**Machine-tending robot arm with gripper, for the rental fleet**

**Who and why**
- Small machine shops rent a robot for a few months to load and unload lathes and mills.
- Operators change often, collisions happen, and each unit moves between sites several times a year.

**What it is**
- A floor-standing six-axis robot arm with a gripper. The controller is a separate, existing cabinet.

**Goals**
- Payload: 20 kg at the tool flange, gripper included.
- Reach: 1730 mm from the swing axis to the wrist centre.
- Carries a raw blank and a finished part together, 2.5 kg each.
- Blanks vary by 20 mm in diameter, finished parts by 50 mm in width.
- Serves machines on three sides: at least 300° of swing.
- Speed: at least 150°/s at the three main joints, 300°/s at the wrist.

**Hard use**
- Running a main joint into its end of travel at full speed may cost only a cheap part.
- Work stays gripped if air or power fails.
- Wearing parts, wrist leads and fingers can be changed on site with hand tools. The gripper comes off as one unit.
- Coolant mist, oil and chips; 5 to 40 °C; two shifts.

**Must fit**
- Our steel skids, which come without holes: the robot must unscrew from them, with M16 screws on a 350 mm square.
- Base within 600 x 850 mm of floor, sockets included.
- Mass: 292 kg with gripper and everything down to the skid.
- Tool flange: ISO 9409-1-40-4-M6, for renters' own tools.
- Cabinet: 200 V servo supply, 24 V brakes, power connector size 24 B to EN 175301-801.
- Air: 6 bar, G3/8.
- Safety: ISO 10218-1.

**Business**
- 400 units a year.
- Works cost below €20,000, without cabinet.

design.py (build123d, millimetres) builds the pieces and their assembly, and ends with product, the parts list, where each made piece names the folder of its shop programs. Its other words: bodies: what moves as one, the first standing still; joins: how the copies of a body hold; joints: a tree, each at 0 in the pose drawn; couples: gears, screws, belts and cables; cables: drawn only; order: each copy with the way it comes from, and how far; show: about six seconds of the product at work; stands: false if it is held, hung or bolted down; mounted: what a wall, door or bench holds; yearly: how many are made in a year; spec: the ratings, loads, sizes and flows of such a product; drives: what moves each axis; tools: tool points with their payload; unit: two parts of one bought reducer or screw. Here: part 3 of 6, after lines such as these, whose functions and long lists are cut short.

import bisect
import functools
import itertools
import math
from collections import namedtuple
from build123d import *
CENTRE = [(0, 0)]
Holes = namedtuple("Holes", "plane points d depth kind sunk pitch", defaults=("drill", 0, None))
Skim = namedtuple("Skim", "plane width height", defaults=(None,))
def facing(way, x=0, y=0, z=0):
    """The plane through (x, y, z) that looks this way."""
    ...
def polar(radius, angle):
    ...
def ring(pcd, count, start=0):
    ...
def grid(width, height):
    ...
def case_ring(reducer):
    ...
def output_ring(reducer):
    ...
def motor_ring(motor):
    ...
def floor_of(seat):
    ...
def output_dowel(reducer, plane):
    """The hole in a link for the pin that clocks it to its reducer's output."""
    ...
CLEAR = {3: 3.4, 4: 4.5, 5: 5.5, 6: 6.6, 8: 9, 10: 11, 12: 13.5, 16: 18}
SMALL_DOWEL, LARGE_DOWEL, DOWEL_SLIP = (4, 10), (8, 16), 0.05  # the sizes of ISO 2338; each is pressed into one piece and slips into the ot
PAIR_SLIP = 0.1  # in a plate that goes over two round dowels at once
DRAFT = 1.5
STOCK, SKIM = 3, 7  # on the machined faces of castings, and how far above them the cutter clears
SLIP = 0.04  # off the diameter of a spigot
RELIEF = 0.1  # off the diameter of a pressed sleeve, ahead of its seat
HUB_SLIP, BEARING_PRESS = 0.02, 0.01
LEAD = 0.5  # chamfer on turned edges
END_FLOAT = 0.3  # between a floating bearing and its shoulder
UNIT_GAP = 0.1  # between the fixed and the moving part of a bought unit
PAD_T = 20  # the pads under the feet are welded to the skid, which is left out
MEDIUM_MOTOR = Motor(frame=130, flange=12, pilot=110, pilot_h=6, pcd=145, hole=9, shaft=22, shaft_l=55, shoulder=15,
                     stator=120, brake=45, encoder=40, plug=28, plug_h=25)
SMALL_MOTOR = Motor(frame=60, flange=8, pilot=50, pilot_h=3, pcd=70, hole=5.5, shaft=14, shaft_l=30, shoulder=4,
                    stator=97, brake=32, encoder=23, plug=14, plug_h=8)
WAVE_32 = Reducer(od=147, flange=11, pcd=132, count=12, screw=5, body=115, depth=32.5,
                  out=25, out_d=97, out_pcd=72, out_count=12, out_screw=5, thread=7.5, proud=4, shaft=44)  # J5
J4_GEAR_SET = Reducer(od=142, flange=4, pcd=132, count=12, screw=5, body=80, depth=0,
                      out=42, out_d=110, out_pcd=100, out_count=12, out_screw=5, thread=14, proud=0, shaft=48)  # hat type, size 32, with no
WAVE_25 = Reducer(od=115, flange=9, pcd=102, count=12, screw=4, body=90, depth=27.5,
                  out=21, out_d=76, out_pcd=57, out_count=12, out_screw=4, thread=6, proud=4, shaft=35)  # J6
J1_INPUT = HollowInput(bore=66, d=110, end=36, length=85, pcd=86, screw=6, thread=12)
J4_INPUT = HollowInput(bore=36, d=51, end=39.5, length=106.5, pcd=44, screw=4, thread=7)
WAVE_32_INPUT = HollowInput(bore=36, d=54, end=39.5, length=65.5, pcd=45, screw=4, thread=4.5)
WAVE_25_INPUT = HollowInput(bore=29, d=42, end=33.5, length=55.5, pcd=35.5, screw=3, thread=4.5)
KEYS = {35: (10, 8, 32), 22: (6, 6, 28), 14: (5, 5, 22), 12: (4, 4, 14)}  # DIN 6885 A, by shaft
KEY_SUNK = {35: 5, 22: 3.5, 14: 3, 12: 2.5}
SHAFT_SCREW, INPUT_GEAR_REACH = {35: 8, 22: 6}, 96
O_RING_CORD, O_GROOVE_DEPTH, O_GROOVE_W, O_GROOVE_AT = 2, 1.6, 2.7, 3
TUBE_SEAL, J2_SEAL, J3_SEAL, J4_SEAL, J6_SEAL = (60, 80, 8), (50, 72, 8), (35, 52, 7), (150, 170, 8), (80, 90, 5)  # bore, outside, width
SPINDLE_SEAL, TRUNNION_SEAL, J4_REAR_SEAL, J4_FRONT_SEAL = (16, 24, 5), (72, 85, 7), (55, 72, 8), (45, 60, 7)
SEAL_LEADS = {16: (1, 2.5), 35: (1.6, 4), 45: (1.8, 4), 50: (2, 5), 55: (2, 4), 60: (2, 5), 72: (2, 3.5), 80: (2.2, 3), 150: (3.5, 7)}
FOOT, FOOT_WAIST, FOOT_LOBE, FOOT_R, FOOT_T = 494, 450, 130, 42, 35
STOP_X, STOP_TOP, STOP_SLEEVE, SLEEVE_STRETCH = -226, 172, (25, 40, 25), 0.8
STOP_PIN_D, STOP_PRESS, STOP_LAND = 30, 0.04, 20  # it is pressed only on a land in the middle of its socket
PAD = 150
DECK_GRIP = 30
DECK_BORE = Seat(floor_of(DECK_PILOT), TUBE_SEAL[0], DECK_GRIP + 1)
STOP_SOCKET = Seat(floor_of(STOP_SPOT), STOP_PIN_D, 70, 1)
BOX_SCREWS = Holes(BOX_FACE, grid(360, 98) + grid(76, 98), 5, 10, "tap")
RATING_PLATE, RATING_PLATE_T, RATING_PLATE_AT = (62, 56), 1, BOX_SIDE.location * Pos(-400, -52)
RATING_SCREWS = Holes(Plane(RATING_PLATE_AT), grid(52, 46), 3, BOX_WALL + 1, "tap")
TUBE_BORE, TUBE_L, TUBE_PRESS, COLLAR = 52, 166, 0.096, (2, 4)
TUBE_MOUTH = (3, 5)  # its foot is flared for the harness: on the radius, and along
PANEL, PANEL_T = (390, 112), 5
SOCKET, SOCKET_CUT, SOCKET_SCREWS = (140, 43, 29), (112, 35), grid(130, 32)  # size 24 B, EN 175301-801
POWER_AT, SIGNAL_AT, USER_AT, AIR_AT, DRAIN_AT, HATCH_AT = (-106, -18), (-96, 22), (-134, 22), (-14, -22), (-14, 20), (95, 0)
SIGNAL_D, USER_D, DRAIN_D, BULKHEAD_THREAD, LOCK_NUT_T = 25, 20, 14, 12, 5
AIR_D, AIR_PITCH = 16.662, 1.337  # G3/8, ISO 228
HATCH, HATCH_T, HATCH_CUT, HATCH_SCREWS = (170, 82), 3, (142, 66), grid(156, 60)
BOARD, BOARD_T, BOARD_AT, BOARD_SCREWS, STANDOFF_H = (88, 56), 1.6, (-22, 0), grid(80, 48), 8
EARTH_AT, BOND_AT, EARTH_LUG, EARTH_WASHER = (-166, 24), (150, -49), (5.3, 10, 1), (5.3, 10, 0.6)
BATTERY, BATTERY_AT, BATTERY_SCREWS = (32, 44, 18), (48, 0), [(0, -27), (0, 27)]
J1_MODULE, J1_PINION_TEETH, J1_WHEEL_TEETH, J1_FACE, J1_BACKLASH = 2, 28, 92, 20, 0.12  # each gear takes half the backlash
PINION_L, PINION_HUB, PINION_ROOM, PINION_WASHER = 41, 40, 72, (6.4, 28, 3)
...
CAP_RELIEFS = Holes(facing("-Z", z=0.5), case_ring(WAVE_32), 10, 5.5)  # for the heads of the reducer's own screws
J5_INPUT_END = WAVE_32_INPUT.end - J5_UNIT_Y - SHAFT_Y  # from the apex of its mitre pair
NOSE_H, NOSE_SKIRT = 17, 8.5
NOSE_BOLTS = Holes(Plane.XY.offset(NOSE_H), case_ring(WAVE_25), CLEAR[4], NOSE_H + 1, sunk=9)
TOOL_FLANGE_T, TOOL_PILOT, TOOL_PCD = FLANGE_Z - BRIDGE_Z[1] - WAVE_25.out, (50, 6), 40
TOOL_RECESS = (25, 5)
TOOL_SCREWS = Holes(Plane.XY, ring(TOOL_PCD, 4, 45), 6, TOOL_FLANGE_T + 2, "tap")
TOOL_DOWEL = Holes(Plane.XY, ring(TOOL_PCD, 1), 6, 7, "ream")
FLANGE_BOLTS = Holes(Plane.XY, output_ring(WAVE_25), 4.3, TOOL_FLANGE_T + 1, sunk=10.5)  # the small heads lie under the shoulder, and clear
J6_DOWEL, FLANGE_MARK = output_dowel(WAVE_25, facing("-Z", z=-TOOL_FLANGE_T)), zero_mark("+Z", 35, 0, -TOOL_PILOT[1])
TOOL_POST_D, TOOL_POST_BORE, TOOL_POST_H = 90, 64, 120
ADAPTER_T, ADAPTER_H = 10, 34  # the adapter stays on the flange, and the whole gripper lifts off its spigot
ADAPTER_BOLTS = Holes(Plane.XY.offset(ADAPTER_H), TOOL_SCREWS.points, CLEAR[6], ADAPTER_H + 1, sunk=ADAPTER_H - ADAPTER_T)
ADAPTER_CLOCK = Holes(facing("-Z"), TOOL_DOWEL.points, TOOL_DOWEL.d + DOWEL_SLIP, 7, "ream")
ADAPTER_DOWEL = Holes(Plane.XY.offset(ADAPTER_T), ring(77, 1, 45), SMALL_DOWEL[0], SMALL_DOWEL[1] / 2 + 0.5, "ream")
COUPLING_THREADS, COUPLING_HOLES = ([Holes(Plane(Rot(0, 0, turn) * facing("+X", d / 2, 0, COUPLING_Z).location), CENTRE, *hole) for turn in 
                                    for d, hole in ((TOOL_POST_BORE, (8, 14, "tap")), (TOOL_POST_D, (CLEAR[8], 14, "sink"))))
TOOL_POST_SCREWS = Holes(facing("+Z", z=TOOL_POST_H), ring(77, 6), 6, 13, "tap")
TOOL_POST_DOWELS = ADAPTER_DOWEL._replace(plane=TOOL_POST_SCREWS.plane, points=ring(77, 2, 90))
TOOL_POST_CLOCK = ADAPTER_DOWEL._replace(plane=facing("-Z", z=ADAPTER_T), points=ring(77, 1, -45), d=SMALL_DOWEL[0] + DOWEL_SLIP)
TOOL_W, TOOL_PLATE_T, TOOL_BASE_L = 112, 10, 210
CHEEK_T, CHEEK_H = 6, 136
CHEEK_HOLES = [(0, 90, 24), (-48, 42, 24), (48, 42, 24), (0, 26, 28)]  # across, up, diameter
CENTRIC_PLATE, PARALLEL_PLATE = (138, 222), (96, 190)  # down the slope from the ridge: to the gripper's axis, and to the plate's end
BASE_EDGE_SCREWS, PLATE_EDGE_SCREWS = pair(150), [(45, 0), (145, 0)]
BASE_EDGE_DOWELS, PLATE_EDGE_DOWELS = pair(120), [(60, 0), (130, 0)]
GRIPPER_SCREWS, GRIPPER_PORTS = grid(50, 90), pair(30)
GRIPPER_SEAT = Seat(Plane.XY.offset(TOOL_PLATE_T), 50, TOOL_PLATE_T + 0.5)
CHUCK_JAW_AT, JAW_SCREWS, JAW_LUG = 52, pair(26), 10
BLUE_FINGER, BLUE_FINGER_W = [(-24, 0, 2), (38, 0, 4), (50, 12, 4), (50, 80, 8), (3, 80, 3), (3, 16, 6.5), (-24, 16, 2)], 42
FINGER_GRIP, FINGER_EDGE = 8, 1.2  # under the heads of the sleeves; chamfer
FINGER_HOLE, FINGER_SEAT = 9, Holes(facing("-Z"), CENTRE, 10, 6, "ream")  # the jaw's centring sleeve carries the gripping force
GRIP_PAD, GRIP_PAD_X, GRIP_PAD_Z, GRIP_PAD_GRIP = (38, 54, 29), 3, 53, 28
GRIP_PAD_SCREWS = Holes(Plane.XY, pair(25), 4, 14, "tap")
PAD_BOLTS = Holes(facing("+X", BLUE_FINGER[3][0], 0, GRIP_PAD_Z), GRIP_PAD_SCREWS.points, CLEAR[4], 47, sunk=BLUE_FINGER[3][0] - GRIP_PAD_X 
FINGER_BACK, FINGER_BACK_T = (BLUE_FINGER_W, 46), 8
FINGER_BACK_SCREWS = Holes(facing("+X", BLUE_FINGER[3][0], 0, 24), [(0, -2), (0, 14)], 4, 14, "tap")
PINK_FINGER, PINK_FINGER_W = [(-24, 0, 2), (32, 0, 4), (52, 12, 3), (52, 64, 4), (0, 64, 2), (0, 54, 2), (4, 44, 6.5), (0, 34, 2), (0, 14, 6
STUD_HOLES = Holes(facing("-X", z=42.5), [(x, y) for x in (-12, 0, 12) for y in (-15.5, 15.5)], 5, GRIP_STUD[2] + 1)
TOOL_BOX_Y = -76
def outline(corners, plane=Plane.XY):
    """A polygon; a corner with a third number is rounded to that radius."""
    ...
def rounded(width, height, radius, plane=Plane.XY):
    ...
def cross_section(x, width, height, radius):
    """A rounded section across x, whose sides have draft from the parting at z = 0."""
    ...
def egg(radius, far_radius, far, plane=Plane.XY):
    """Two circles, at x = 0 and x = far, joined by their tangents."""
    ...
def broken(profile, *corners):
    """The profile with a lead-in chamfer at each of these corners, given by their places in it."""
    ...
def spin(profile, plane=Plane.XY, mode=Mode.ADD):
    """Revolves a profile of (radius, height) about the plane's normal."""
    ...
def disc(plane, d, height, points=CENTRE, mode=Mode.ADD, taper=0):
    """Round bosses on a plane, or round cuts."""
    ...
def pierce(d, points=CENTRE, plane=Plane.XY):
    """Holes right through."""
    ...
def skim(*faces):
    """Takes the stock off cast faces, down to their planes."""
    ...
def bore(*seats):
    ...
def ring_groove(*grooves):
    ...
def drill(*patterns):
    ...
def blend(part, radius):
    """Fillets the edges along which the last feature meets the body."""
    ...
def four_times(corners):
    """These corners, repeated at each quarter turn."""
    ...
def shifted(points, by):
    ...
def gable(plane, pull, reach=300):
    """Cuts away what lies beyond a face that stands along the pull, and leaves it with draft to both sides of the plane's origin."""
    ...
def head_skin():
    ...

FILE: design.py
@functools.cache
def head_rooms():
    wall = floor_of(J5_SPOT).offset(STOCK)
    with BuildPart() as funnel:
        loft([cross_section(*row) for row in HEAD_ROOM], ruled=True)
    with BuildPart() as drum:
        disc(wall, GEAR_ROOM - 2 * STOCK, 120)
        disc(wall, HEAD_PORT, -43)
    return [funnel.part, drum.part]


def make_wrist_head():
    with BuildPart() as head:
        add(head_skin())
        add(head_rooms(), mode=Mode.SUBTRACT)
        skim(Skim(HEAD_BACK, FOOT), Skim(J5_PILOT.plane, 2 * HEAD_DRUM_R + 2), Skim(HEAD_BEARING_SEAT.plane, 2 * HEAD_DRUM_R + 2))
        bore(J5_PILOT, HEAD_BEARING_SEAT, J5_SPOT, QUILL_SPOTS, QUILL_BORES, *BELT_WINDOWS)
        ring_groove(J5_GROOVE)
        drill(J5_BOLTS, J5_DOWEL, HEAD_SCREWS, HEAD_DOWELS, WRIST_PLATE_SCREWS, *HEAD_GREASE, *QUILL_LOCKS, HEAD_MARK)
    return head.part


def side_outline(plane, top):
    """The yoke's belt arm from the side; the plane looks along +y."""
    with BuildSketch(plane) as side:
        add(outline([(SIDE_R, 0), (-SIDE_R, 0), (-SIDE_R, -top, 14), (SIDE_R, -top, 14)]))
        Circle(SIDE_R)
    return side.sketch


def yoke_arm(shape, start, end):
    with BuildPart() as arm:
        extrude(shape, end - start)
        gable(facing("-Y", y=start), "+X")
        gable(facing("+Y", y=end), "+X")
    return arm.part


@functools.cache
def yoke_skin():
    low, top, left, half = BRIDGE_Z[0], BRIDGE_Z[1] + STOCK + 1, RING_Y[0] - STOCK - 1, BRIDGE_W / 2
    with BuildSketch(facing("+Y", y=left)) as eye:
        Circle(RING_R)
        add(outline([(SIDE_R + 10, 0), (-SIDE_R - 10, 0), (-half - 4, -top, 8), (half + 4, -top, 8)]))
        fillet(eye.vertices().filter_by(lambda v: -RING_R < v.Y < -10), 40)
    with BuildPart() as skin:
        spin([(0, CROSS_Z - 24), (23, CROSS_Z - 24, 4), (34, low - 2, 6), (NOSE_R, low + 9, 4), (NOSE_R, top), (0, top)])  # nose and gear case
        spin([(0, CROSS_END), (CROSS_R, CROSS_END, 16), (CROSS_R, SIDE_Y[0] + 5), (0, SIDE_Y[0] + 5)], facing("+Y", z=CROSS_Z))
        blend(skin, 5)
        web = [(CROSS_R - 4, CROSS_Z), (CROSS_R - 4, low + 5), (4 - CROSS_R, low + 5), (4 - CROSS_R, CROSS_Z)]
        extrude(outline(web, Plane.XZ), -SIDE_Y[0] - 5)
        bridge = [(0, low), (half, low + 2, 8), (half, top), (-half, top), (-half, low + 2, 8)]
        extrude(outline(bridge, facing("-Y", y=SIDE_Y[0] + 5)), SIDE_Y[0] - RING_Y[1] + 10)
        add(yoke_arm(eye.sketch, left, RING_Y[1]))
        add(yoke_arm(side_outline(facing("+Y", y=SIDE_Y[0]), top), SIDE_Y[0], SIDE_Y[1] + STOCK + 1))
        gable(facing("+Z", z=top), "+X")
    return skin.part


@functools.cache
def yoke_rooms():
    with BuildPart() as across:
        disc(facing("-Y"), J5_SEAT.d - 2 * STOCK, 120)
        disc(facing("+Y"), TRUNNION_D - 2 * STOCK, 120)
    with BuildPart() as nose:
        for seat in (J6_SEAT, J6_GEAR_ROOM):
            disc(floor_of(seat).offset(STOCK), seat.d - 2 * STOCK, 90)
    return [across.part, nose.part]


def make_yoke():
    with BuildPart() as yoke:
        add(yoke_skin())
        add(yoke_rooms(), mode=Mode.SUBTRACT)
        skim(*(Skim(plane, FOOT) for plane in (J5_RECESS.plane, SIDE_FACE, J6_SEAT.plane)))
        bore(J5_RECESS, J5_SEAT, TRUNNION_POCKET, CROSS_POCKET, TRUNNION_BORE, CROSS_BORE, J6_SEAT, J6_INPUT_ROOM, J6_GEAR_ROOM)
        drill(J5_CASE_SCREWS, CAP_SCREWS, TRUNNION_SCREWS, CROSS_SCREWS, BELT_COVER_SCREWS, J6_CASE_SCREWS, *YOKE_GREASE, YOKE_MARK)
    return yoke.part


def belt_dome(inset, start):
    with BuildPart() as dome:
        with BuildSketch(Plane.XY.offset(start)):
            with Locations((0, -CROSS_Z / 2 - 5)):
                SlotCenterToCenter(CROSS_Z + 10, 2 * (BELT_COVER_R - inset), rotation=90)
        extrude(amount=BELT_COVER_H - inset - start, taper=8)
        fillet(dome.faces().sort_by(Axis.Z)[-1].edges(), 9 - inset)
    return dome.part


@functools.cache
def belt_cover_skin():
    with BuildPart() as skin:
        extrude(side_outline(Plane.XY.offset(-STOCK), BRIDGE_Z[1]), BELT_COVER_T + STOCK, taper=DRAFT)
        add(belt_dome(0, 0))
        blend(skin, 3)
    return skin.part


def make_belt_cover():
    with BuildPart() as cover:
        add(belt_cover_skin())
        add(belt_dome(BELT_COVER_WALL, -STOCK), mode=Mode.SUBTRACT)
        skim(Skim(facing("-Z"), FOOT))
        pierce(CLEAR[4], BELT_COVER_SCREWS.points)
    return cover.part


# ---- Turned pieces; a profile runs up the outside and down the inside
def sleeve_profile(d, bore_d, length, press, seat, lead=(LEAD, LEAD), stock=0, mouth=(LEAD, LEAD)):
    tight, free, (step, collar) = (d + press) / 2, (d - RELIEF) / 2 + stock, COLLAR
    return broken([(bore_d / 2, mouth[1] - collar), (bore_d / 2 + mouth[0], -collar), (d / 2 + step, -collar), (d / 2 + step, 0), (tight, 0), (tight, seat - 1), (free, seat),
                   (free, length - lead[1]), (free - lead[0], length), (bore_d / 2, length)], 2, 9)


def cable_tube_profile(stock=0):
    return sleeve_profile(DECK_BORE.d, TUBE_BORE, TUBE_L, TUBE_PRESS, DECK_GRIP, SEAL_LEADS[TUBE_SEAL[0]], stock, TUBE_MOUTH)


def make_cable_tube():
    with BuildPart() as tube:
        spin(cable_tube_profile())
    return tube.part


def cable_guide_profile():
    return sleeve_profile(GUIDE_D, GUIDE_BORE, GUIDE_L, GUIDE_PRESS, PLATE_T)


def make_cable_guide():
    with BuildPart() as guide:
        spin(cable_guide_profile())
    return guide.part


def gap_flank(module, teeth, backlash, rises):
    """Points on one involute flank of the tooth gap that lies on +x, so many modules above the pitch circle; the backlash is the mesh's."""
    pitch_r, pressure = module * teeth / 2, math.radians(20)
    base_r, points = pitch_r * math.cos(pressure), []
    for r in (pitch_r + module * rise for rise in rises):
        roll = math.acos(min(base_r / r, 1))
        half = math.pi / 2 / teeth + backlash / 4 / pitch_r + math.tan(roll) - roll - math.tan(pressure) + pressure
        points.append(polar(r, math.degrees(half)))
    return points


def tooth_gaps(teeth, z):
    flank = gap_flank(J1_MODULE, teeth, J1_BACKLASH, (-1.25, 0, 1.1))
    with BuildSketch() as gap:
        with BuildLine():
            lower = ThreePointArc([(x, -y) for x, y in flank])
            upper = ThreePointArc(flank[::-1])
            Line(lower @ 1, upper @ 0)
            Line(upper @ 1, lower @ 0)
        make_face()
    return [gap.face().moved(Pos(0, 0, z) * Rot(0, 0, 360 * k / teeth)) for k in range(teeth)]


def j1_wheel_profile():
    tip, hole, pilot = J1_MODULE * (J1_WHEEL_TEETH / 2 + 1), J1_INPUT.bore / 2, J1_INPUT.d / 2
    return broken([(pilot, -2), (tip, -2), (tip, J1_FACE), (tip - 16, J1_FACE), (tip - 20, J1_FACE / 2), (hole, J1_FACE / 2), (hole, 0), (pilot, 0)], 0, 1, 2, 5)


def make_j1_wheel():
    with BuildPart() as wheel:
        spin(j1_wheel_profile())
        pierce(CLEAR[J1_INPUT.screw], ring(J1_INPUT.pcd, 6))
        extrude(tooth_gaps(J1_WHEEL_TEETH, -3), J1_FACE + 4, dir=(0, 0, 1), mode=Mode.SUBTRACT)
    return wheel.part


def j1_pinion_profile():
    tip, hole, face = J1_MODULE * (J1_PINION_TEETH / 2 + 1), MEDIUM_MOTOR.shaft / 2, J1_FACE + 2
    return broken([(hole, 0), (tip, 0), (tip, face), (PINION_HUB / 2, face), (PINION_HUB / 2, PINION_L), (hole, PINION_L)], 0, 1, 2, 4, 5)


def keyway_top(shaft):
    return shaft / 2 - KEY_SUNK[shaft] + KEYS[shaft][1] + 0.3


def keyway(shaft, start, end):
    half = KEYS[shaft][0] / 2
    extrude(outline([(0, -half), (keyway_top(shaft), -half), (keyway_top(shaft), half), (0, half)], Plane.XY.offset(start)), end - start, mode=Mode.SUBTRACT)


def make_j1_pinion():
    with BuildPart() as pinion:
        spin(j1_pinion_profile())
        keyway(MEDIUM_MOTOR.shaft, 0, PINION_L)
        extrude(tooth_gaps(J1_PINION_TEETH, -1), J1_FACE + 4, dir=(0, 0, 1), mode=Mode.SUBTRACT)
    return pinion.part


def make_guard_post():
    with BuildPart() as post:
        disc(Plane.XY, POST_D, POST_L)
        drill(*POST_THREADS, POST_PIN_HOLE)
    return post.part


def make_clip_bar():
    with BuildPart() as bar:
        with BuildSketch():
            Rectangle(*CLIP_BAR[:2])
        extrude(amount=CLIP_BAR[2])
        drill(CLIP_BAR_SCREWS, CLIP_BAR_THREAD)
    return bar.part


def conduit_post_profile():
    """From the seat of its flange; the bore is the core of the gland's thread."""
    (flange, thick), spigot, hole = HOSE_POST_FLANGE, (HOSE_POST_SEAT.d - SLIP) / 2, (GLAND_D - GLAND_PITCH) / 2
    r, foot = HOSE_POST_D / 2, 1 - HOSE_POST_SEAT.depth
    return broken([(hole, foot), (spigot, foot), (spigot, 0), (flange / 2, 0), (flange / 2, thick), (r + 1.5, thick), (r, thick + 1.5),
                   (r, HOSE_POST_L), (hole, HOSE_POST_L)], 0, 1, 3, 4, 7, 8)


def make_conduit_post():
    with BuildPart() as post:
        spin(conduit_post_profile())
        disc(Plane.XY.offset(HOSE_POST_L), GLAND_D, -HOSE_POST_THREAD, mode=Mode.SUBTRACT)
        pierce(CLEAR[HOSE_POST_SCREWS.d], HOSE_POST_SCREWS.points)
    return post.part


def seal_ring_profile():
    """From the face that clamps the outer ring of the forearm's bearing."""
    hole, seat, floor = J4_RECESS.d / 2, J4_SEAL[1] / 2, SEAL_RING_T - J4_SEAL[2]
    return broken([(hole, 0), (MOUTH_R, 0), (MOUTH_R, SEAL_RING_T), (seat, SEAL_RING_T), (seat, floor), (hole, floor)], 0, 1, 2, 3)


def make_seal_ring():
    with BuildPart() as holder:
        spin(seal_ring_profile())
        pierce(CLEAR[SEAL_RING_SCREWS.d], SEAL_RING_SCREWS.points)
        drill(SEAL_RING_MARK)
    return holder.part


def forearm_hub_profile():
    """From the face of the circular spline; the journal is a little shorter than the bearing, so that the clamp ring squeezes."""
    rim, pilot, spigot, top = J4_SEAL[0] / 2, J4_GEAR_SET.out_d / 2, (HUB_SPIGOT[0] - SLIP) / 2, HUB_T + HUB_SPIGOT[1]
    journal, collar, (under, along) = (J4_BEARING[0] - HUB_SLIP) / 2, CLAMP_RING[1] / 2, SEAL_LEADS[J4_SEAL[0]]
    start, shoulder, (relief, deep) = CLAMP_RING_SCREWS.plane.origin.Z, HUB_JOURNAL + J4_BEARING[2], HUB_RELIEF
    seal, seat, floor = J4_FRONT_SEAL[1] / 2, (J4_FRONT_BEARING[1] + HUB_SLIP) / 2, HUB_SEAL_Z - HUB_SHOULDER
    return broken([(pilot, start), (journal, start), (journal, shoulder), (collar, shoulder), (collar, shoulder + 1),
                   (rim - under, shoulder + 1), (rim, shoulder + 1 + along), (rim, HUB_T), (spigot, HUB_T), (spigot, top),
                   (seal, top), (seal, HUB_SEAL_Z), (HUB_BORE / 2, HUB_SEAL_Z), (HUB_BORE / 2, floor), (seat, floor), (seat, deep),
                   (relief / 2, deep), (relief / 2, 0), (pilot, 0)], 0, 1, 7, 9, 10, 15)


def make_forearm_hub():
    with BuildPart() as hub:
        spin(forearm_hub_profile())
        drill(HUB_BOLTS, HUB_THREADS, CLAMP_RING_SCREWS, *HUB_DOWELS)
    return hub.part


def quill_inside(span):
    """The seats of a quill's two bearings and of its seal, from its pulley end."""
    end, seat, width = QUILL_START + span, (BEARING[1] - BEARING_PRESS) / 2, BEARING[2]
    seal, floor = SPINDLE_SEAL[1] / 2, SPINDLE_SEAL_Z + SPINDLE_SEAL[2]
    return broken([(seat + 1, end), (seat, end), (seat, end - width), (QUILL_BORE / 2, end - width), (QUILL_BORE / 2, floor), (seal, floor),
                   (seal, QUILL_START + width), (seat, QUILL_START + width), (seat, QUILL_START), (seat + 1, QUILL_START)], 1, 6, 8)[1:-1]


def drive_quill_profile():
    r, collar, seat = (QUILL_D - SLIP) / 2, QUILL_COLLAR / 2, -QUILL_BORES.plane.origin.X
    outside = [(r, QUILL_START), (r, seat), (collar, seat), (collar, QUILL_START + DRIVE_SPAN)]
    return broken(outside + quill_inside(DRIVE_SPAN), 0, 3)


def make_drive_quill():
    with BuildPart() as quill:
        spin(drive_quill_profile())
        drill(QUILL_DOG_HOLE)
    return quill.part


def cross_quill_profile():
    r, end = (QUILL_D - SLIP) / 2, QUILL_START + CROSS_SPAN
    outside = [(r, QUILL_START), (r, end - QUILL_FLANGE_T), (CROSS_FLANGE / 2, end - QUILL_FLANGE_T), (CROSS_FLANGE / 2, end)]
    return broken(outside + quill_inside(CROSS_SPAN), 0, 2, 3)


def make_cross_quill():
    with BuildPart() as quill:
        spin(cross_quill_profile())
        pierce(CLEAR[4], CROSS_SCREWS.points)
    return quill.part


def trunnion_profile():
    """Its journal floats in the yoke's bearing, and the seal runs on the land behind it."""
    journal, land, body, end = (YOKE_BEARING[0] - HUB_SLIP) / 2, TRUNNION_SEAL[0] / 2, (TRUNNION_D - SLIP) / 2, QUILL_START + IDLER_SPAN
    nose, side, (under, along) = floor_of(HEAD_BEARING_SEAT).origin.Y - SHAFT_Y, SIDE_Y[0] - SHAFT_Y, SEAL_LEADS[TRUNNION_SEAL[0]]
    shoulder = nose + YOKE_BEARING[2] + END_FLOAT
    outside = [(journal, nose), (journal, shoulder), (land - under, shoulder), (land, shoulder + along), (land, side), (body, side),
               (body, end - QUILL_FLANGE_T), (TRUNNION_FLANGE / 2, end - QUILL_FLANGE_T), (TRUNNION_FLANGE / 2, end)]
    return broken([(TRUNNION_ROOM / 2, nose), *outside, *quill_inside(IDLER_SPAN), (TRUNNION_ROOM / 2, QUILL_START)], 0, 1, 6, 8, 9)


def make_trunnion():
    with BuildPart() as trunnion:
        spin(trunnion_profile())
        pierce(CLEAR[4], TRUNNION_SCREWS.points)
        drill(ROLLER_THREAD, TRUNNION_KEY_HOLE)
    return trunnion.part


def stop_pin_profile(stock=0):
    """From the floor of its socket; the sleeve is stretched over its neck."""
    free, tight, neck = (STOP_PIN_D - SLIP) / 2, (STOP_PIN_D + STOP_PRESS) / 2 + stock, (STOP_SLEEVE[0] + SLEEVE_STRETCH) / 2
    low, high, top = (STOP_SOCKET.depth - STOP_LAND) / 2, (STOP_SOCKET.depth + STOP_LAND) / 2, STOP_TOP - floor_of(STOP_SOCKET).origin.Z
    return broken([(0, 0), (free, 0), (free, low - 1), (tight, low), (tight, high), (free, high + 1), (free, top - STOP_SLEEVE[2]),
                   (neck, top - STOP_SLEEVE[2]), (neck, top), (0, top)], 1, 8)


def make_stop_pin():
    with BuildPart() as stop:
        spin(stop_pin_profile())
    return stop.part


def roller_post_profile():
    r, journal, top = ROLLER_POST_D / 2, (ROLLER[0] + BEARING_PRESS) / 2, ROLLER_POST_H + ROLLER[2]
    return broken([(0, 0), (r, 0), (r, ROLLER_POST_H), (journal, ROLLER_POST_H), (journal, top), (0, top)], 1, 2, 4)


def make_roller_post():
    with BuildPart() as post:
        spin(roller_post_profile())
        drill(*ROLLER_POST_HOLES)
    return post.part


def pulley_start(span):
    return QUILL_START + span + SHIM[2]


def pulley_length(belt_w):
    return PULLEY_HUB_L + 2 * PULLEY_RIM + belt_w + PULLEY_PLAY


def pulley_middle(belt_w):
    return (PULLEY_HUB_L + pulley_length(belt_w)) / 2


def shaft_profile(span, ground=RELIEF):
    r, seat, shoulder, land = (SHAFT_D - HUB_SLIP) / 2, (SHAFT_D + BEARING_PRESS) / 2, SHAFT_SHOULDER / 2, (SHAFT_SHOULDER - ground) / 2
    near, far, end = QUILL_START, QUILL_START + span, pulley_start(span) + pulley_length(WRIST_BELT_W if span == DRIVE_SPAN else BELT_W) - 1
    start, (under, along) = near + BEARING[2], SEAL_LEADS[SHAFT_SHOULDER]
    run_out = [(land, start + SEAL_LAND), (shoulder, start + SEAL_LAND)] if ground else []
    return broken([(0, SHAFT_START), (r, SHAFT_START), (r, near - 0.5), (seat, near), (seat, start), (shoulder - under, start), (land, start + along), *run_out,
                   (shoulder, far - BEARING[2]), (seat, far - BEARING[2]), (seat, far), (r, far + 0.5), (r, end), (0, end)], 1, 11 + len(run_out))


def key_plane(shaft_d, z):
    """The floor of a keyseat."""
    return Plane((shaft_d / 2 - KEY_SUNK[shaft_d], 0, z), x_dir=(0, 0, 1), z_dir=(1, 0, 0))


def shaft_keys(span):
    return [MITRE_KEY_Z, pulley_start(span) + PULLEY_KEY_Z]


def keyseat(shaft_d, z):
    add(key(shaft_d).moved(key_plane(shaft_d, z).location), mode=Mode.SUBTRACT)


def shaft(span):
    with BuildPart() as rod:
        spin(shaft_profile(span))
        for z in shaft_keys(span):
            keyseat(SHAFT_D, z)
    return rod.part


def make_drive_shaft():
    return shaft(DRIVE_SPAN)


def make_cross_shaft():
    return shaft(CROSS_SPAN)


def make_idler_shaft():
    return shaft(IDLER_SPAN)


def j5_plug_profile():
    """From the apex of the mitre pair through the reducer's hollow input."""
    r, body, end, flange = (SHAFT_D - HUB_SLIP) / 2, (WAVE_32_INPUT.bore - SLIP) / 2, J5_INPUT_END, WAVE_32_INPUT.d / 2
    return broken([(0, SHAFT_START), (r, SHAFT_START), (r, MITRE_BACK), (body, MITRE_BACK), (body, end), (flange, end), (flange, end + PLUG_FLANGE), (0, end + PLUG_FLANGE)], 1, 3, 6)


def make_j5_plug():
    with BuildPart() as plug:
        spin(j5_plug_profile())
        keyseat(SHAFT_D, MITRE_KEY_Z)
        pierce(CLEAR[WAVE_32_INPUT.screw], ring(WAVE_32_INPUT.pcd, 6))
    return plug.part


def j6_plug_profile():
    r, pilot, end, flange = (SHAFT_D - HUB_SLIP) / 2, (WAVE_25_INPUT.bore - SLIP) / 2, MITRE_BACK + PLUG_FLANGE, WAVE_25_INPUT.d / 2 + 0.5
    return broken([(0, SHAFT_START), (r, SHAFT_START), (r, MITRE_BACK), (flange, MITRE_BACK), (flange, end), (pilot, end), (pilot, end + 12), (0, end + 12)], 1, 6)


def make_j6_plug():
    with BuildPart() as plug:
        spin(j6_plug_profile())
        keyseat(SHAFT_D, MITRE_KEY_Z)
        pierce(CLEAR[WAVE_25_INPUT.screw], ring(WAVE_25_INPUT.pcd, 6))
    return plug.part


def wrist_cap_profile():
    """From the seat of the reducer's flange outward."""
    (rim, low), (step, middle), (dome, top) = CAP_STEPS
    seat, spigot, start, floor = WAVE_32.body / 2, WAVE_32.od / 2, CAP_RELIEFS.plane.origin.Z, WAVE_32.depth + 0.5
    return broken([(seat, start), (spigot, start), (spigot, CAP_SPIGOT), (rim, CAP_SPIGOT), (rim, low - 2), (rim - 2, low), (step, low), (step, middle - 3), (step - 3, middle),
                   (dome + 14, middle), (dome, top), (0, top), (0, CAP_ROOM[1]), (CAP_ROOM[0] / 2, CAP_ROOM[1]), (CAP_ROOM[0] / 2 + 14, floor), (seat, floor)], 0, 1, 3)


def make_wrist_cap():
    with BuildPart() as cap:
        spin(wrist_cap_profile())
        bore(CAP_NOTCHES)
        drill(CAP_BOLTS, CAP_RELIEFS)
    return cap.part

def nose_ring_profile():
    """From the top of the reducer's flange."""
    skirt, seat = WAVE_25.od / 2 + 0.5, J6_SEAL[1] / 2
    return broken([(skirt, -NOSE_SKIRT), (NOSE_R, -NOSE_SKIRT), (NOSE_R, NOSE_H - 3), (NOSE_R - 3, NOSE_H), (seat, NOSE_H), (seat, 0), (skirt, 0)], 4, 5)


def make_nose_ring():
    with BuildPart() as nose:
        spin(nose_ring_profile())
        drill(NOSE_BOLTS, NOSE_MARK)
    return nose.part


def tool_flange_profile():
    """From the tool face."""
    rim, pilot, back, (boss, boss_h), (recess, deep) = J6_SEAL[0] / 2, WAVE_25.out_d / 2, -TOOL_FLANGE_T, TOOL_PILOT, TOOL_RECESS
    relief = WAVE_25.shaft / 2 + 1  # clears the end of the reducer's input
    under, along = SEAL_LEADS[J6_SEAL[0]]
    return broken([(0, back + 2), (relief, back + 2), (relief, back), (pilot, back), (pilot, back - PILOT_DEPTH), (rim, back - PILOT_DEPTH), (rim, -boss_h - along),
                   (rim - under, -boss_h), (boss / 2, -boss_h), (boss / 2, 0), (recess / 2, 0), (recess / 2, -deep), (0, -deep)], 4, 5, 9, 10)


def make_tool_flange():
    with BuildPart() as flange:
        spin(tool_flange_profile())
        drill(FLANGE_BOLTS, TOOL_SCREWS, TOOL_DOWEL, J6_DOWEL, FLANGE_MARK)
    return flange.part


def tool_adapter_profile():
    pilot, r, spigot = (TOOL_RECESS[0] - SLIP) / 2, TOOL_POST_D / 2, (TOOL_POST_BORE - SLIP) / 2
    return broken([(0, -4), (pilot, -4), (pilot, 0), (r - 3, 0), (r, 3), (r, ADAPTER_T), (spigot, ADAPTER_T), (spigot, ADAPTER_H), (0, ADAPTER_H)], 1, 5, 7)


def make_tool_adapter():
    with BuildPart() as adapter:
        spin(tool_adapter_profile())
        drill(ADAPTER_BOLTS, ADAPTER_CLOCK, ADAPTER_DOWEL, *COUPLING_THREADS)
    return adapter.part


def tool_post_profile():
    r, hollow = TOOL_POST_D / 2, TOOL_POST_BORE / 2
    return broken([(hollow, ADAPTER_T), (r, ADAPTER_T), (r, TOOL_POST_H), (hollow, TOOL_POST_H)], 0, 1, 2, 3)


def make_tool_post():
    with BuildPart() as post:
        spin(tool_post_profile())
        drill(TOOL_POST_SCREWS, TOOL_POST_DOWELS, TOOL_POST_CLOCK, *COUPLING_HOLES)
    return post.part


# ---- Plate and sheet
def make_foot_pad():
    with BuildPart() as pad:
        extrude(rounded(PAD, PAD, 12), PAD_T)
        pierce(16)
    return pad.part


def make_rating_plate():
    with BuildPart() as plate:
        extrude(rounded(*RATING_PLATE, 3), RATING_PLATE_T)
        pierce(CLEAR[RATING_SCREWS.d], RATING_SCREWS.points)
    return plate.part


def socket_screws():
    return shifted(SOCKET_SCREWS, POWER_AT)


def harness_screws():
    return shifted([(-BRACKET_HEEL, x) for x, y in HARNESS_SCREWS], HARNESS_AT)


def panel_threads():
    return [(4, socket_screws() + shifted(HATCH_SCREWS, HATCH_AT)), (5, [EARTH_AT, BOND_AT, *harness_screws()])]


def make_connector_plate():
    with BuildPart() as plate:
        with BuildSketch():
            RectangleRounded(*PANEL, 6)
            with Locations(POWER_AT):
                RectangleRounded(*SOCKET_CUT, 2, mode=Mode.SUBTRACT)
            with Locations(HATCH_AT):
                RectangleRounded(*HATCH_CUT, 3, mode=Mode.SUBTRACT)
        extrude(amount=PANEL_T)
        for d, point in ((SIGNAL_D, SIGNAL_AT), (USER_D, USER_AT), (AIR_D, AIR_AT), (DRAIN_D, DRAIN_AT)):
            pierce(d + 0.5, [point])
        pierce(CLEAR[5], BOX_SCREWS.points)
        for d, points in panel_threads():
            pierce(d, points)
    return plate.part


def hatch_threads():
    return shifted(BOARD_SCREWS, BOARD_AT) + shifted(BATTERY_SCREWS, BATTERY_AT)


def make_battery_hatch():
    with BuildPart() as hatch:
        extrude(rounded(*HATCH, 6), HATCH_T)
        pierce(CLEAR[4], HATCH_SCREWS)
        pierce(3, hatch_threads())
    return hatch.part


def make_battery_board():
    with BuildPart() as board:
        extrude(outline(grid(*BOARD)), BOARD_T)
        pierce(3.2, BOARD_SCREWS)
    return board.part


def make_turret_dog():
    (root, tip, drop), side, top = DOG_TONGUE, DOG_W / 2, DOG_H / 2
    half = [(side, top, 3), (side, -top, 3), (root / 2, -top, 4), (tip / 2, -top - drop, 3)]
    with BuildPart() as dog:
        extrude(outline(half + [(-x, y, r) for x, y, r in half[::-1]]), DOG_T)
        pierce(CLEAR[TURRET_DOG_SCREWS.d], TURRET_DOG_SCREWS.points)
    return dog.part


def make_shoulder_dog():
    with BuildPart() as dog:
        extrude(rounded(*ARM_DOG[::-1], 3), ARM_DOG_T)
        pierce(CLEAR[6], ARM_DOG_SCREWS.points)
    return dog.part


def arm_cover(mouth, screws):
    with BuildPart() as cover:
        disc(Plane.XY, mouth + 2 * MOUTH_RIM, COVER_T)
        pierce(CLEAR[5], screws.points)
    return cover.part


def make_shoulder_cover():
    return arm_cover(SHOULDER_MOUTH, SHOULDER_COVER_SCREWS)


def make_elbow_cover():
    return arm_cover(ELBOW_MOUTH, ELBOW_COVER_SCREWS)


def j4_motor_screws():
    return shifted(motor_ring(SMALL_MOTOR), (-J4_CENTRES, 0))


def make_elbow_plate():
    with BuildPart() as plate:
        with BuildSketch():
            add(egg(BARREL_R, LOBE_R, -J4_CENTRES))
            with Locations(*PLATE_WINDOWS_AT):
                RectangleRounded(*PLATE_WINDOW, 12, mode=Mode.SUBTRACT)
        extrude(amount=PLATE_T)
        pierce(PLATE_MOTOR_HOLE, [(-J4_CENTRES, 0)])
        bore(GUIDE_SEAT)
        pierce(CLEAR[5], HOOD_SCREWS.points + ELBOW_PLATE_SCREWS.points)
        pierce(SMALL_DOWEL[0] + PAIR_SLIP, ELBOW_PLATE_DOWELS.points)
        pierce(4, j4_motor_screws())
        pierce(PANEL_POST_THREAD.d, PANEL_POSTS_AT)
    return plate.part


def make_plug_panel():
    with BuildPart() as panel:
        with BuildSketch():
            with BuildLine(mode=Mode.PRIVATE) as middle:
                CenterArc((0, 0), PLUG_PANEL_R, PANEL_POST_ANGLES[-1], PLUG_ANGLES[0] - PANEL_POST_ANGLES[-1])
            SlotArc(middle.wire(), PLUG_PANEL_W)
        extrude(amount=PLUG_PANEL_T)
        pierce(WRIST_SOCKET[0] + 0.5, WRIST_SOCKETS_AT)
        pierce(CLEAR[PANEL_POST_THREAD.d], PANEL_POSTS_AT)
    return panel.part


def flat_ring(size, screw, points):
    inner, outer, thickness = size
    with BuildPart() as washer:
        disc(Plane.XY, outer, thickness)
        pierce(inner)
        pierce(CLEAR[screw], points)
    return washer.part


def make_clamp_ring():
    return flat_ring(CLAMP_RING, CLAMP_RING_SCREWS.d, CLAMP_RING_SCREWS.points)


def make_load_ring():
    return flat_ring(LOAD_RING, WAVE_32.out_screw, J5_BOLTS.points)


def wrist_motor_screws():
    return [point for side in (-1, 1) for point in shifted(motor_ring(SMALL_MOTOR), (0, side * WRIST_MOTOR_Z))]


def clip_bar_screws():
    return shifted(CLIP_BAR_SCREWS.points, CLIP_BAR_AT)


def make_wrist_plate():
    with BuildPart() as plate:
        extrude(rounded(*WRIST_FLANGE), PLATE_T)
        pierce(PLATE_MOTOR_HOLE, [(0, -WRIST_MOTOR_Z), (0, WRIST_MOTOR_Z)])
        pierce(CLEAR[6], WRIST_SCREWS)
        pierce(CLEAR[4], WRIST_PLATE_SCREWS.points + clip_bar_screws())
        pierce(FOREARM_DOWELS.d, WRIST_DOWELS)
        pierce(4, wrist_motor_screws())
    return plate.part


def foot_corners(sheet, start):
    """An angle's foot, from where its bend ends."""
    half = sheet.width / 2
    if sheet.wing:
        wide, step = half + sheet.wing[0], sheet.wing[1]
        return [(half, start), (half, step, 5), (wide, step, 5), (wide, sheet.foot, 5), (-half, sheet.foot, 5), (-half, start)]
    return [(half, start), (half, sheet.foot, 5), (-half, sheet.foot, 5), (-half, start)]


def angle(sheet):
    outer, half = BEND_R + BRACKET_T, sheet.width / 2
    with BuildPart() as bracket:
        with BuildSketch(Plane.YZ):  # the bend
            with Locations((outer, outer)):
                Circle(outer)
                Circle(BEND_R, mode=Mode.SUBTRACT)
            Rectangle(outer, outer, align=Align.MIN, mode=Mode.INTERSECT)
        extrude(amount=half, both=True)
        extrude(outline(foot_corners(sheet, outer)), BRACKET_T)
        extrude(outline([(half, outer), (half, sheet.height, 5), (-half, sheet.height, 5), (-half, outer)], Plane.XZ), -BRACKET_T)
        for d, points in sheet.foot_holes:
            pierce(d, points)
        for d, points in (*sheet.wall_holes, *sheet.wall_threads):
            pierce(d, points, Plane.XZ)
        if sheet.window:
            extrude(rounded(*sheet.window[:2], WINDOW_R, facing("+Y", z=sheet.window[2])), BRACKET_T, mode=Mode.SUBTRACT)
    return bracket.part


def make_motor_guard():
    return angle(GUARD)


def make_socket_bracket():
    return angle(SOCKET_BRACKET)


def make_outrigger():
    return angle(OUTRIGGER)


def make_harness_bracket():
    return angle(HARNESS_BRACKET)


def make_lead_bracket():
    return angle(LEAD_BRACKET)


def make_clip_bracket():
    return angle(CLIP_BRACKET)


def make_valve_bracket():
    return angle(VALVE_BRACKET)


# ---- Gripper bracket and fingers
def edge_holes(threads, dowels):
    edges = [facing(way, side * TOOL_W / 2, 0, TOOL_PLATE_T / 2) for way, side in (("+X", 1), ("-X", -1))]
    return [holes for edge in edges for holes in (Holes(edge, threads, 5, 13, "tap"), ADAPTER_DOWEL._replace(plane=edge, points=dowels))]


def tool_box_screws():
    return [(y, TOOL_BOX_Y) for _, y in DRESS_BOX_SCREWS]


def make_tool_base():
    with BuildPart() as plate:
        extrude(rounded(TOOL_W, TOOL_BASE_L, 2), TOOL_PLATE_T)
        pierce(TOOL_POST_BORE - 8)
        pierce(CLEAR[6], TOOL_POST_SCREWS.points)
        pierce(4, tool_box_screws())
        pierce(TOOL_POST_CLOCK.d, TOOL_POST_DOWELS.points)
        drill(*edge_holes(BASE_EDGE_SCREWS, BASE_EDGE_DOWELS))
    return plate.part


def gripper_seat(size):
    return GRIPPER_SEAT._replace(points=[(0, size[0])])


def gripper_plate(size):
    """Its y runs down the slope from the bracket's ridge."""
    half = TOOL_W / 2
    with BuildPart() as plate:
        extrude(outline([(half, TOOL_PLATE_T + 1, 2), (half, size[1], 2), (-half, size[1], 2), (-half, TOOL_PLATE_T + 1, 2)]), TOOL_PLATE_T)
        bore(gripper_seat(size))
        pierce(CLEAR[8], shifted(GRIPPER_SCREWS, (0, size[0])))
        drill(*edge_holes(PLATE_EDGE_SCREWS, PLATE_EDGE_DOWELS))
    return plate.part


def make_centric_plate():
    return gripper_plate(CENTRIC_PLATE)


def make_parallel_plate():
    return gripper_plate(PARALLEL_PLATE)


def cheek_points(in_plates, in_base):
    slope = math.sqrt(0.5)
    upper = [(side * slope * (down - TOOL_PLATE_T / 2), CHEEK_H - slope * (down + TOOL_PLATE_T / 2)) for down, _ in in_plates for side in (1, -1)]
    return upper + shifted(in_base, (0, TOOL_PLATE_T / 2))


def cheek_screws():
    return cheek_points(PLATE_EDGE_SCREWS, BASE_EDGE_SCREWS)


def cheek_dowels():
    return cheek_points(PLATE_EDGE_DOWELS, BASE_EDGE_DOWELS)


def make_cheek():
    with BuildPart() as cheek:
        extrude(outline([(CHEEK_H + 1, -2, 3), (0, CHEEK_H - 0.2, 3), (-CHEEK_H - 1, -2, 3)]), CHEEK_T)
        for x, y, d in CHEEK_HOLES:
            pierce(d, [(x, y)])
        pierce(CLEAR[5], cheek_screws())
        pierce(SMALL_DOWEL[0] + PAIR_SLIP, cheek_dowels())
    return cheek.part


def finger_bolts(corners):
    top = max(corner[1] for corner in corners)
    return Holes(Plane.XY.offset(top), JAW_SCREWS, FINGER_HOLE, top + 0.5, sunk=top - FINGER_GRIP)


def finger_body(corners, width, *holes):
    with BuildPart() as finger:
        extrude(outline(corners, Plane.XZ), width / 2, both=True)
        chamfer(finger.faces().filter_by(Axis.Y).edges(), FINGER_EDGE)
        drill(finger_bolts(corners), FINGER_SEAT, *holes)
    return finger.part


def make_blue_finger():
    return finger_body(BLUE_FINGER, BLUE_FINGER_W, PAD_BOLTS, FINGER_BACK_SCREWS)


def make_finger_back():
    with BuildPart() as plate:
        extrude(rounded(*FINGER_BACK, 3), FINGER_BACK_T)
        pierce(CLEAR[FINGER_BACK_SCREWS.d], FINGER_BACK_SCREWS.points)
    return plate.part


def make_pink_finger():
    return finger_body(PINK_FINGER, PINK_FINGER_W, STUD_HOLES)


def make_grip_pad():
    with BuildPart() as pad:
        extrude(rounded(*GRIP_PAD[:2], 3), -GRIP_PAD[2])
        drill(GRIP_PAD_SCREWS)
    return pad.part


# ---- Bought: servo motors, with the flange face on z = 0, the shaft up and the plugs on +y
def power_plug(motor):
    """The middle and the sizes of the keyed angle plug for power and brake."""
    return Vector(0.14 * motor.frame, motor.frame / 2 + motor.plug_h / 2 - 1, motor.plug - motor.stator), Vector(motor.plug, motor.plug_h + 1, 1.4 * motor.plug)


def encoder_plug(motor):
    middle = Vector(-0.08 * motor.frame, 0.38 * motor.frame + motor.plug_h / 2, -motor.stator - motor.brake - motor.encoder / 2)
    return middle, Vector(0.7 * motor.plug, motor.plug_h + 1, motor.encoder - 8)


def plug(middle, size):
    extrude(rounded(size.X, size.Y, size.Y / 5, facing("+Z", *middle).offset(-size.Z / 2)), size.Z)


def rotor_steps(motor, gap):
    """The rotor behind its shoulder: journal, magnets, tail, brake disc and code disc. With a gap, the room that it turns in."""
    journal, magnets, tail = motor.shaft / 2 + 3 + gap, 0.27 * motor.frame + 5 * gap, 0.4 * motor.shaft + gap
    front, back, brake, code = -motor.flange - 8, 8 - motor.stator, -motor.stator - motor.brake / 2, -motor.stator - motor.brake - 8
    return [(journal, front + gap), (magnets, front + gap), (magnets, back - gap), (tail, back - gap), (tail, brake + 2 + gap), (magnets, brake + 2 + gap),
            (magnets, brake - 2 - gap), (tail, brake - 2 - gap), (tail, code + 5 * gap), (magnets, code + 5 * gap), (magnets, code - 1 - 5 * gap), (0, code - 1 - 5 * gap)]


def rotor_room(motor):
    steps = rotor_steps(motor, UNIT_GAP)
    spin([(0, motor.pilot_h), (steps[0][0], motor.pilot_h), *steps], mode=Mode.SUBTRACT)


def o_groove(d, z):
    r = d / 2 - O_GROOVE_DEPTH
    spin([(r, z - O_GROOVE_W / 2), (d, z - O_GROOVE_W / 2), (d, z + O_GROOVE_W / 2), (r, z + O_GROOVE_W / 2)], mode=Mode.SUBTRACT)


def motor_section(motor, inset, z):
    """A square whose corners are notched for the flange's screws."""
    half, notch = motor.frame / 2 - inset, motor_ring(motor)[0][0] - motor.hole + 0.5
    corner = [(half, notch, motor.frame / 30), (notch, notch, motor.frame / 20), (notch, half, motor.frame / 30)]
    return outline(four_times(corner), Plane.XY.offset(z))


def stator(motor):
    with BuildPart() as case:
        extrude(rounded(motor.frame, motor.frame, motor.frame / 12), -motor.flange)
        extrude(motor_section(motor, 1, -motor.flange), motor.flange - motor.stator)
        with BuildSketch(Plane.XY.offset(-motor.flange - 6)):  # cooling grooves
            with PolarLocations(motor.frame / 2 - 1, 3, start_angle=180, angular_range=270):
                with GridLocations(0, motor.frame / 2.5, 1, 2):
                    Rectangle(motor.frame / 15, motor.frame / 18)
        extrude(amount=motor.flange + 12 - motor.stator, mode=Mode.SUBTRACT)
        spin(broken([(0, 0), ((motor.pilot - SLIP) / 2, 0), ((motor.pilot - SLIP) / 2, motor.pilot_h), (0, motor.pilot_h)], 2))
        if motor.shaft in SHAFT_SCREW:
            o_groove(motor.pilot, O_GROOVE_AT)
        plug(*power_plug(motor))
        disc(Plane.XY, motor.hole, -motor.flange, motor_ring(motor), Mode.SUBTRACT)
        rotor_room(motor)
    return case.part


def brake(motor):
    with BuildPart() as case:
        extrude(motor_section(motor, 1.5, -motor.stator), -motor.brake)
        chamfer(case.faces().sort_by(Axis.Z)[0].edges(), motor.frame / 50)
        rotor_room(motor)
    return case.part


def encoder(motor):
    top, r = -motor.stator - motor.brake, 0.4 * motor.frame
    with BuildPart() as cap:
        spin([(0, top), (r, top), (r, top - motor.encoder, motor.frame / 20), (0, top - motor.encoder)])
        plug(*encoder_plug(motor))
        rotor_room(motor)
    return cap.part


def motor_key_z(motor):
    return (motor.shoulder + motor.shaft_l) / 2


def rotor(motor):
    steps, r = rotor_steps(motor, 0), (motor.shaft - HUB_SLIP) / 2
    with BuildPart() as spindle:
        spin(broken([(0, motor.shaft_l), (r, motor.shaft_l), (r, motor.shoulder), (steps[0][0], motor.shoulder), *steps], 1))
        keyseat(motor.shaft, motor_key_z(motor))
        if motor.shaft in SHAFT_SCREW:
            drill(shaft_thread(motor))
    return spindle.part


def shaft_thread(motor):
    return Holes(Plane.XY.offset(motor.shaft_l), CENTRE, SHAFT_SCREW[motor.shaft], 19, "tap")


def key(shaft_d):
    width, height, length = KEYS[shaft_d]
    with BuildPart() as bar:
        with BuildSketch():
            SlotOverall(length, width)
        extrude(amount=height)
    return bar.part


# ---- Bought: reducers, with the flange's seat on z = 0 and the output up
def output_steps(reducer, gap):
    """A cycloidal carrier spans the pin ring between its two bearings; a strain wave output runs on a vee race."""
    r = (reducer.out_d - SLIP) / 2 + gap
    if reducer in (WAVE_32, WAVE_25):
        race = reducer.out / 2
        return [(r, 2 - gap), (r, race - 4), (r + 4, race), (r, race + 4)]
    return [(r, 2 - reducer.depth - 20 * gap), (r, gap - 6), (r - 10, gap - 6), (r - 10, 16 - gap), (r, 16 - gap)]


def cam_steps(reducer, gap):
    """The eccentric or wave generator on the input, which runs in the output's bearing."""
    r = reducer.shaft / 2 + gap
    return [(r, 5 - gap), (r + 4, 5 - gap), (r + 4, 15 + gap), (r, 15 + gap)]


def reducer_case(reducer):
    r, top, steps = (reducer.body - SLIP) / 2, reducer.out - reducer.proud, output_steps(reducer, UNIT_GAP)
    with BuildPart() as case:
        spin(broken([(0, -reducer.depth), (r, -reducer.depth), (r, 0), (reducer.od / 2, 0), (reducer.od / 2, reducer.flange), (r, reducer.flange), (r, top), (0, top)], 1, 4, 6))
        spin([(0, steps[0][1]), *steps, (steps[0][0], top), (0, top)], mode=Mode.SUBTRACT)
        o_groove(reducer.body, -O_GROOVE_AT)
        pierce(reducer.shaft + 2 * UNIT_GAP)
        pierce(CLEAR[reducer.screw], case_ring(reducer))
    return case.part


def output_threads(reducer):
    return Holes(Plane.XY.offset(reducer.out), output_ring(reducer), reducer.out_screw, reducer.thread, "tap")


def threaded(*patterns):
    """The tapped holes of a bought part."""
    for holes in patterns:
        disc(holes.plane, holes.d, -holes.depth, holes.points, Mode.SUBTRACT)


def reducer_output(reducer):
    steps, hole, dowel = output_steps(reducer, 0), reducer.shaft / 2 + UNIT_GAP, output_dowel(reducer, Plane.XY.offset(reducer.out))
    with BuildPart() as carrier:
        spin(broken([(steps[0][0], reducer.out), (hole, reducer.out), *cam_steps(reducer, UNIT_GAP)[::-1], (hole, steps[0][1]), *steps], 0))
        threaded(output_threads(reducer))
        disc(dowel.plane, dowel.d + DOWEL_SLIP, -dowel.depth, dowel.points, Mode.SUBTRACT)
    return carrier.part


def input_threads(hollow):
    return Holes(facing("-Z", z=-hollow.end), ring(hollow.pcd, 6), hollow.screw, hollow.thread, "tap")


def hollow_input(reducer, hollow):
    hole, r, collar = hollow.bore / 2, reducer.shaft / 2, -reducer.depth - UNIT_GAP
    cam = cam_steps(reducer, 0)
    with BuildPart() as tube:
        spin(broken([(hole, -hollow.end), ((hollow.d - SLIP) / 2, -hollow.end), ((hollow.d - SLIP) / 2, collar), (r, collar),
                     *cam, (r, hollow.length - hollow.end), (hole, hollow.length - hollow.end)], 1))
        threaded(input_threads(hollow))
    return tube.part


def input_gear(motor, seal, reducer):
    """The reducer's input gear. It is screwed to the motor's shaft on the bench, and its coned sleeve enters the seal from the seal's back."""
    hole, sleeve, end, bolt = motor.shaft / 2, seal[0] / 2, motor.shaft_l + INPUT_GEAR_REACH, CLEAR[SHAFT_SCREW[motor.shaft]] / 2
    nose, (under, along) = motor.shaft_l + 10, SEAL_LEADS[seal[0]]
    with BuildPart() as gear:
        spin(broken([(hole, motor.shoulder), (sleeve, motor.shoulder), (sleeve, nose - along), (sleeve - under, nose), (reducer.shaft / 2, nose),
                     (reducer.shaft / 2, end), (bolt, end), (bolt, motor.shaft_l + 1), (hole, motor.shaft_l + 1)], 0, 1, 5))
        keyway(motor.shaft, motor.shoulder, motor.shaft_l)
    return gear.part


def make_flexspline():
    rim, hole, brim, top = (J4_GEAR_SET.od - SLIP) / 2, J4_GEAR_SET.body / 2 + UNIT_GAP, J4_GEAR_SET.flange, J4_GEAR_SET.out
    with BuildPart() as hat:
        spin(broken([(rim - FLEXSPLINE_RIM, 0), (rim, 0), (rim, brim), (hole + FLEXSPLINE_WALL, brim), (hole + FLEXSPLINE_WALL, top), (hole, top),
                     (hole, brim - FLEXSPLINE_WALL), (rim - FLEXSPLINE_RIM, brim - FLEXSPLINE_WALL)], 1))
        pierce(CLEAR[J4_GEAR_SET.screw], case_ring(J4_GEAR_SET))
    return hat.part


def make_circular_spline():
    rim, hole, top = (J4_GEAR_SET.out_d - SLIP) / 2, J4_GEAR_SET.body / 2 + FLEXSPLINE_WALL + 2 * UNIT_GAP, J4_GEAR_SET.out
    dowel = output_dowel(J4_GEAR_SET, Plane.XY.offset(top))
    with BuildPart() as spline:
        spin(broken([(hole, top - J4_GEAR_SET.thread), (rim, top - J4_GEAR_SET.thread), (rim, top), (hole, top)], 1, 2))
        threaded(output_threads(J4_GEAR_SET))
        disc(dowel.plane, dowel.d + DOWEL_SLIP, -dowel.depth, dowel.points, Mode.SUBTRACT)
    return spline.part


def make_wave_generator():
    """On its hollow shaft, which has a hardened journal for a bearing and a seal at each end."""
    hole, register, waist, cam = J4_INPUT.bore / 2, (J4_INPUT.d - SLIP) / 2, J4_GEAR_SET.shaft / 2, J4_GEAR_SET.body / 2
    (rear, rear_lead), (front, front_lead) = ((seal[0] / 2, SEAL_LEADS[seal[0]]) for seal in (J4_REAR_SEAL, J4_FRONT_SEAL))
    back, nose, top = -J4_INPUT.end, J4_INPUT.length - J4_INPUT.end, J4_GEAR_SET.out
    low, shoulder = top - J4_GEAR_SET.thread, top + HUB_BEARING_Z
    with BuildPart() as generator:
        spin(broken([(hole, back), (register, back), (register, back + 5), (rear, back + 5 + rear_lead[1]), (rear, 0), (rear + 2, 0), (rear + 2, 3), (waist, 3),
                     (waist, low), (cam, low), (cam, top), (waist, top), (waist, shoulder), (front, shoulder), (front, nose - front_lead[1]),
                     (front - front_lead[0], nose), (hole, nose)], 1))
        threaded(input_threads(J4_INPUT))
    return generator.part


# ---- Bought: gears, belts, bearings and seals
def set_screw_thread(z, shaft_d=SHAFT_D):
    return Holes(facing("+X", shaft_d / 2 + HUB_WALL, 0, z), CENTRE, SET_SCREW[0], shaft_d / 2 + HUB_WALL - keyway_top(shaft_d) + 0.5, "tap")

def make_mitre_gear():
    """The apex of the pitch cone is the origin."""
    slope, teeth = math.sqrt(0.5), MITRE_TEETH * math.sqrt(2)
    cone = MITRE_MODULE * teeth / 2
    toe, hub = 1 - MITRE_FACE / cone, SHAFT_D / 2 + HUB_WALL
    tip, root = (((cone + rise) * slope, (cone - rise) * slope) for rise in (MITRE_MODULE, -1.5 * MITRE_MODULE))
    flank = gap_flank(MITRE_MODULE, teeth, MITRE_BACKLASH, (-1.25, -0.3, 0.3, 1.1))
    gap = [Vector(x * slope, y, (2 * cone - x) * slope) for x, y in flank + [(x, -y) for x, y in flank[::-1]]]
    with BuildPart() as cutter:
        loft([Face(Wire.make_polygon([point * size for point in gap])) for size in (toe - 0.1, 1.1)], ruled=True)
    with BuildPart() as gear:
        spin([(SHAFT_D / 2, root[1] * toe), (root[0] * toe, root[1] * toe), (tip[0] * toe, tip[1] * toe), tip,
              (hub, sum(tip) - hub), (hub, MITRE_BACK), (SHAFT_D / 2, MITRE_BACK)])
        with PolarLocations(0, MITRE_TEETH):
            add(cutter.part, mode=Mode.SUBTRACT)
        keyway(SHAFT_D, 0, MITRE_BACK)
        threaded(set_screw_thread(MITRE_SCREW_Z))
    return gear.part


def pitch_radius(teeth):
    return teeth * BELT_PITCH / 2 / math.pi


def pulley(teeth, belt_w, shaft_d=SHAFT_D, hollow=None, flanges=2):
    """Keyed to a shaft, or registered on a reducer's hollow input and screwed to it. The belt slips onto a pulley with one flange."""
    r, (bottom, mouth, deep), length = pitch_radius(teeth) - BELT_LAND, PULLEY_GROOVE, pulley_length(belt_w)
    hub, hole = (hollow.d / 2 + 2.5, hollow.bore / 2) if hollow else (shaft_d / 2 + HUB_WALL, shaft_d / 2)
    start, end = PULLEY_HUB_L + PULLEY_RIM, length - PULLEY_RIM
    groove = outline([(r - deep, -bottom / 2), (r + 0.1, -mouth / 2), (r + 0.1, mouth / 2), (r - deep, bottom / 2)]).face()
    near_side = [(hollow.d / 2, 0), (hollow.d / 2, -PILOT_DEPTH), (hub, -PILOT_DEPTH)] if hollow else [(hub, 0)]
    far_side = [(r, end), (r + 2, end), (r + 2, length)] if flanges == 2 else [(r, length)]
    with BuildPart() as wheel:
        spin([(hole, 0), *near_side, (hub, PULLEY_HUB_L), (r + 2, PULLEY_HUB_L), (r + 2, start), (r, start), *far_side, (hole, length)])
        if hollow:
            pierce(CLEAR[hollow.screw], ring(hollow.pcd, 6))
        else:
            keyway(shaft_d, 0, length)
            threaded(set_screw_thread(PULLEY_HUB_L / 2, shaft_d))
        extrude([groove.moved(Pos(0, 0, start) * Rot(0, 0, 360 * k / teeth)) for k in range(teeth)], far_side[0][1] - start, mode=Mode.SUBTRACT)
    return wheel.part


def belt_run(drive):
    """Both pitch radii, the angle at which the belt leaves the pulleys, the free run, and the way to the first tooth."""
    near, far = (pitch_radius(teeth) for teeth in drive.teeth)
    leave = math.acos((near - far) / drive.centres)
    return near, far, leave, drive.centres * math.sin(leave), (leave - math.radians(drive.phase)) * near % BELT_PITCH


def belt_stretches(drive):
    """Clockwise from the first pulley, each straight and arc: length, centre, radius (negative on the belt's back), angle at its start, and 1 for an arc."""
    wheels = [((x, 0), pitch_radius(teeth)) for x, teeth in zip((0, drive.centres), drive.teeth)]
    wheels += [(drive.roller, -ROLLER[1] / 2 - BELT_BACK)] if drive.roller else []
    runs = list(zip(wheels, wheels[1:] + wheels[:1]))
    turns = [math.atan2(b[1] - a[1], b[0] - a[0]) + math.acos((r - next_r) / math.dist(a, b)) for (a, r), (b, next_r) in runs]
    return [stretch for ((a, r), (b, next_r)), turn, next_turn in zip(runs, turns, turns[1:] + turns[:1])
            for stretch in ((math.sqrt(math.dist(a, b)**2 - (r - next_r)**2), a, r, turn, 0), ((turn - next_turn) * next_r % abs(math.tau * next_r), b, next_r, turn, 1))]


def belt(drive):
    """The first pulley turns about the origin, the second lies on +x."""
    stretches = belt_stretches(drive)
    *starts, length = itertools.accumulate((stretch[0] for stretch in stretches), initial=0)

    def point(s, out):
        k = bisect.bisect(starts, s % length) - 1
        (_, (x, y), r, turn, arc), along = stretches[k], s % length - starts[k]
        turn, along = (turn - along / r, 0) if arc else (turn, along)
        return x + (r + out) * math.cos(turn) + along * math.sin(turn), y + (r + out) * math.sin(turn) - along * math.cos(turn)

    tip, root, height = BELT_TOOTH
    tooth, first = [(-root, 0), (-tip, height), (tip, height), (root, 0)], belt_run(drive)[-1]
    inside = [point(first + k * BELT_PITCH + u, -BELT_LAND - deep) for k in range(round(length / BELT_PITCH)) for u, deep in tooth]
    with BuildLine() as back:
        for start, (run, *_, arc) in zip(starts, stretches):
            ends = [point(start + share * run, BELT_BACK) for share in (0, 0.5, 1)]
            if arc:
                ThreePointArc(ends)
            else:
                Line(ends[::2])
    with BuildPart() as loop:
        extrude(Face(back.wire(), [Wire.make_polygon(inside)]).moved(Pos(0, 0, -drive.width / 2)), drive.width, dir=(0, 0, 1), clean=False)
    return loop.part


def collar(inner, outer, height):
    with BuildPart() as plain:
        spin([(inner / 2, 0), (outer / 2, 0), (outer / 2, height), (inner / 2, height)])
    return plain.part


def bearing_rings(size):
    inner, outer, width = size
    split = inner + 0.32 * (outer - inner)
    return collar(inner, split, width), collar(split + UNIT_GAP, outer, width)


def crossed_roller_ring(size, outer):
    back, race, width = size[outer] / 2, (size[0] + size[1]) / 4 + outer * UNIT_GAP / 2, size[2]
    with BuildPart() as track:
        spin(broken([(back, 0), (race, 0), (race, width / 2 - 4), (race + 4, width / 2), (race, width / 2 + 4), (race, width), (back, width)], 0, 6))
    return track.part


def make_window_cap():
    r, width = WINDOW_CAP[0] / 2, WINDOW_CAP[1]
    with BuildPart() as cap:
        spin(broken([(0, 0), (r, 0), (r, -width), (r - 1.5, -width), (r - 1.5, -1.5), (0, -1.5)], 2))
    return cap.part


def lip_seal(size):
    lip, rim, width = size[0] / 2, size[1] / 2, size[2]
    with BuildPart() as seal:
        spin([(rim, 0), (rim, width), (lip + 0.6, width), (lip, width / 2), (lip, 1), (lip + 1.5, 1), (lip + 2, width - 1.5), (rim - 1.5, width - 1.5), (rim - 1.5, 0)])
    return seal.part
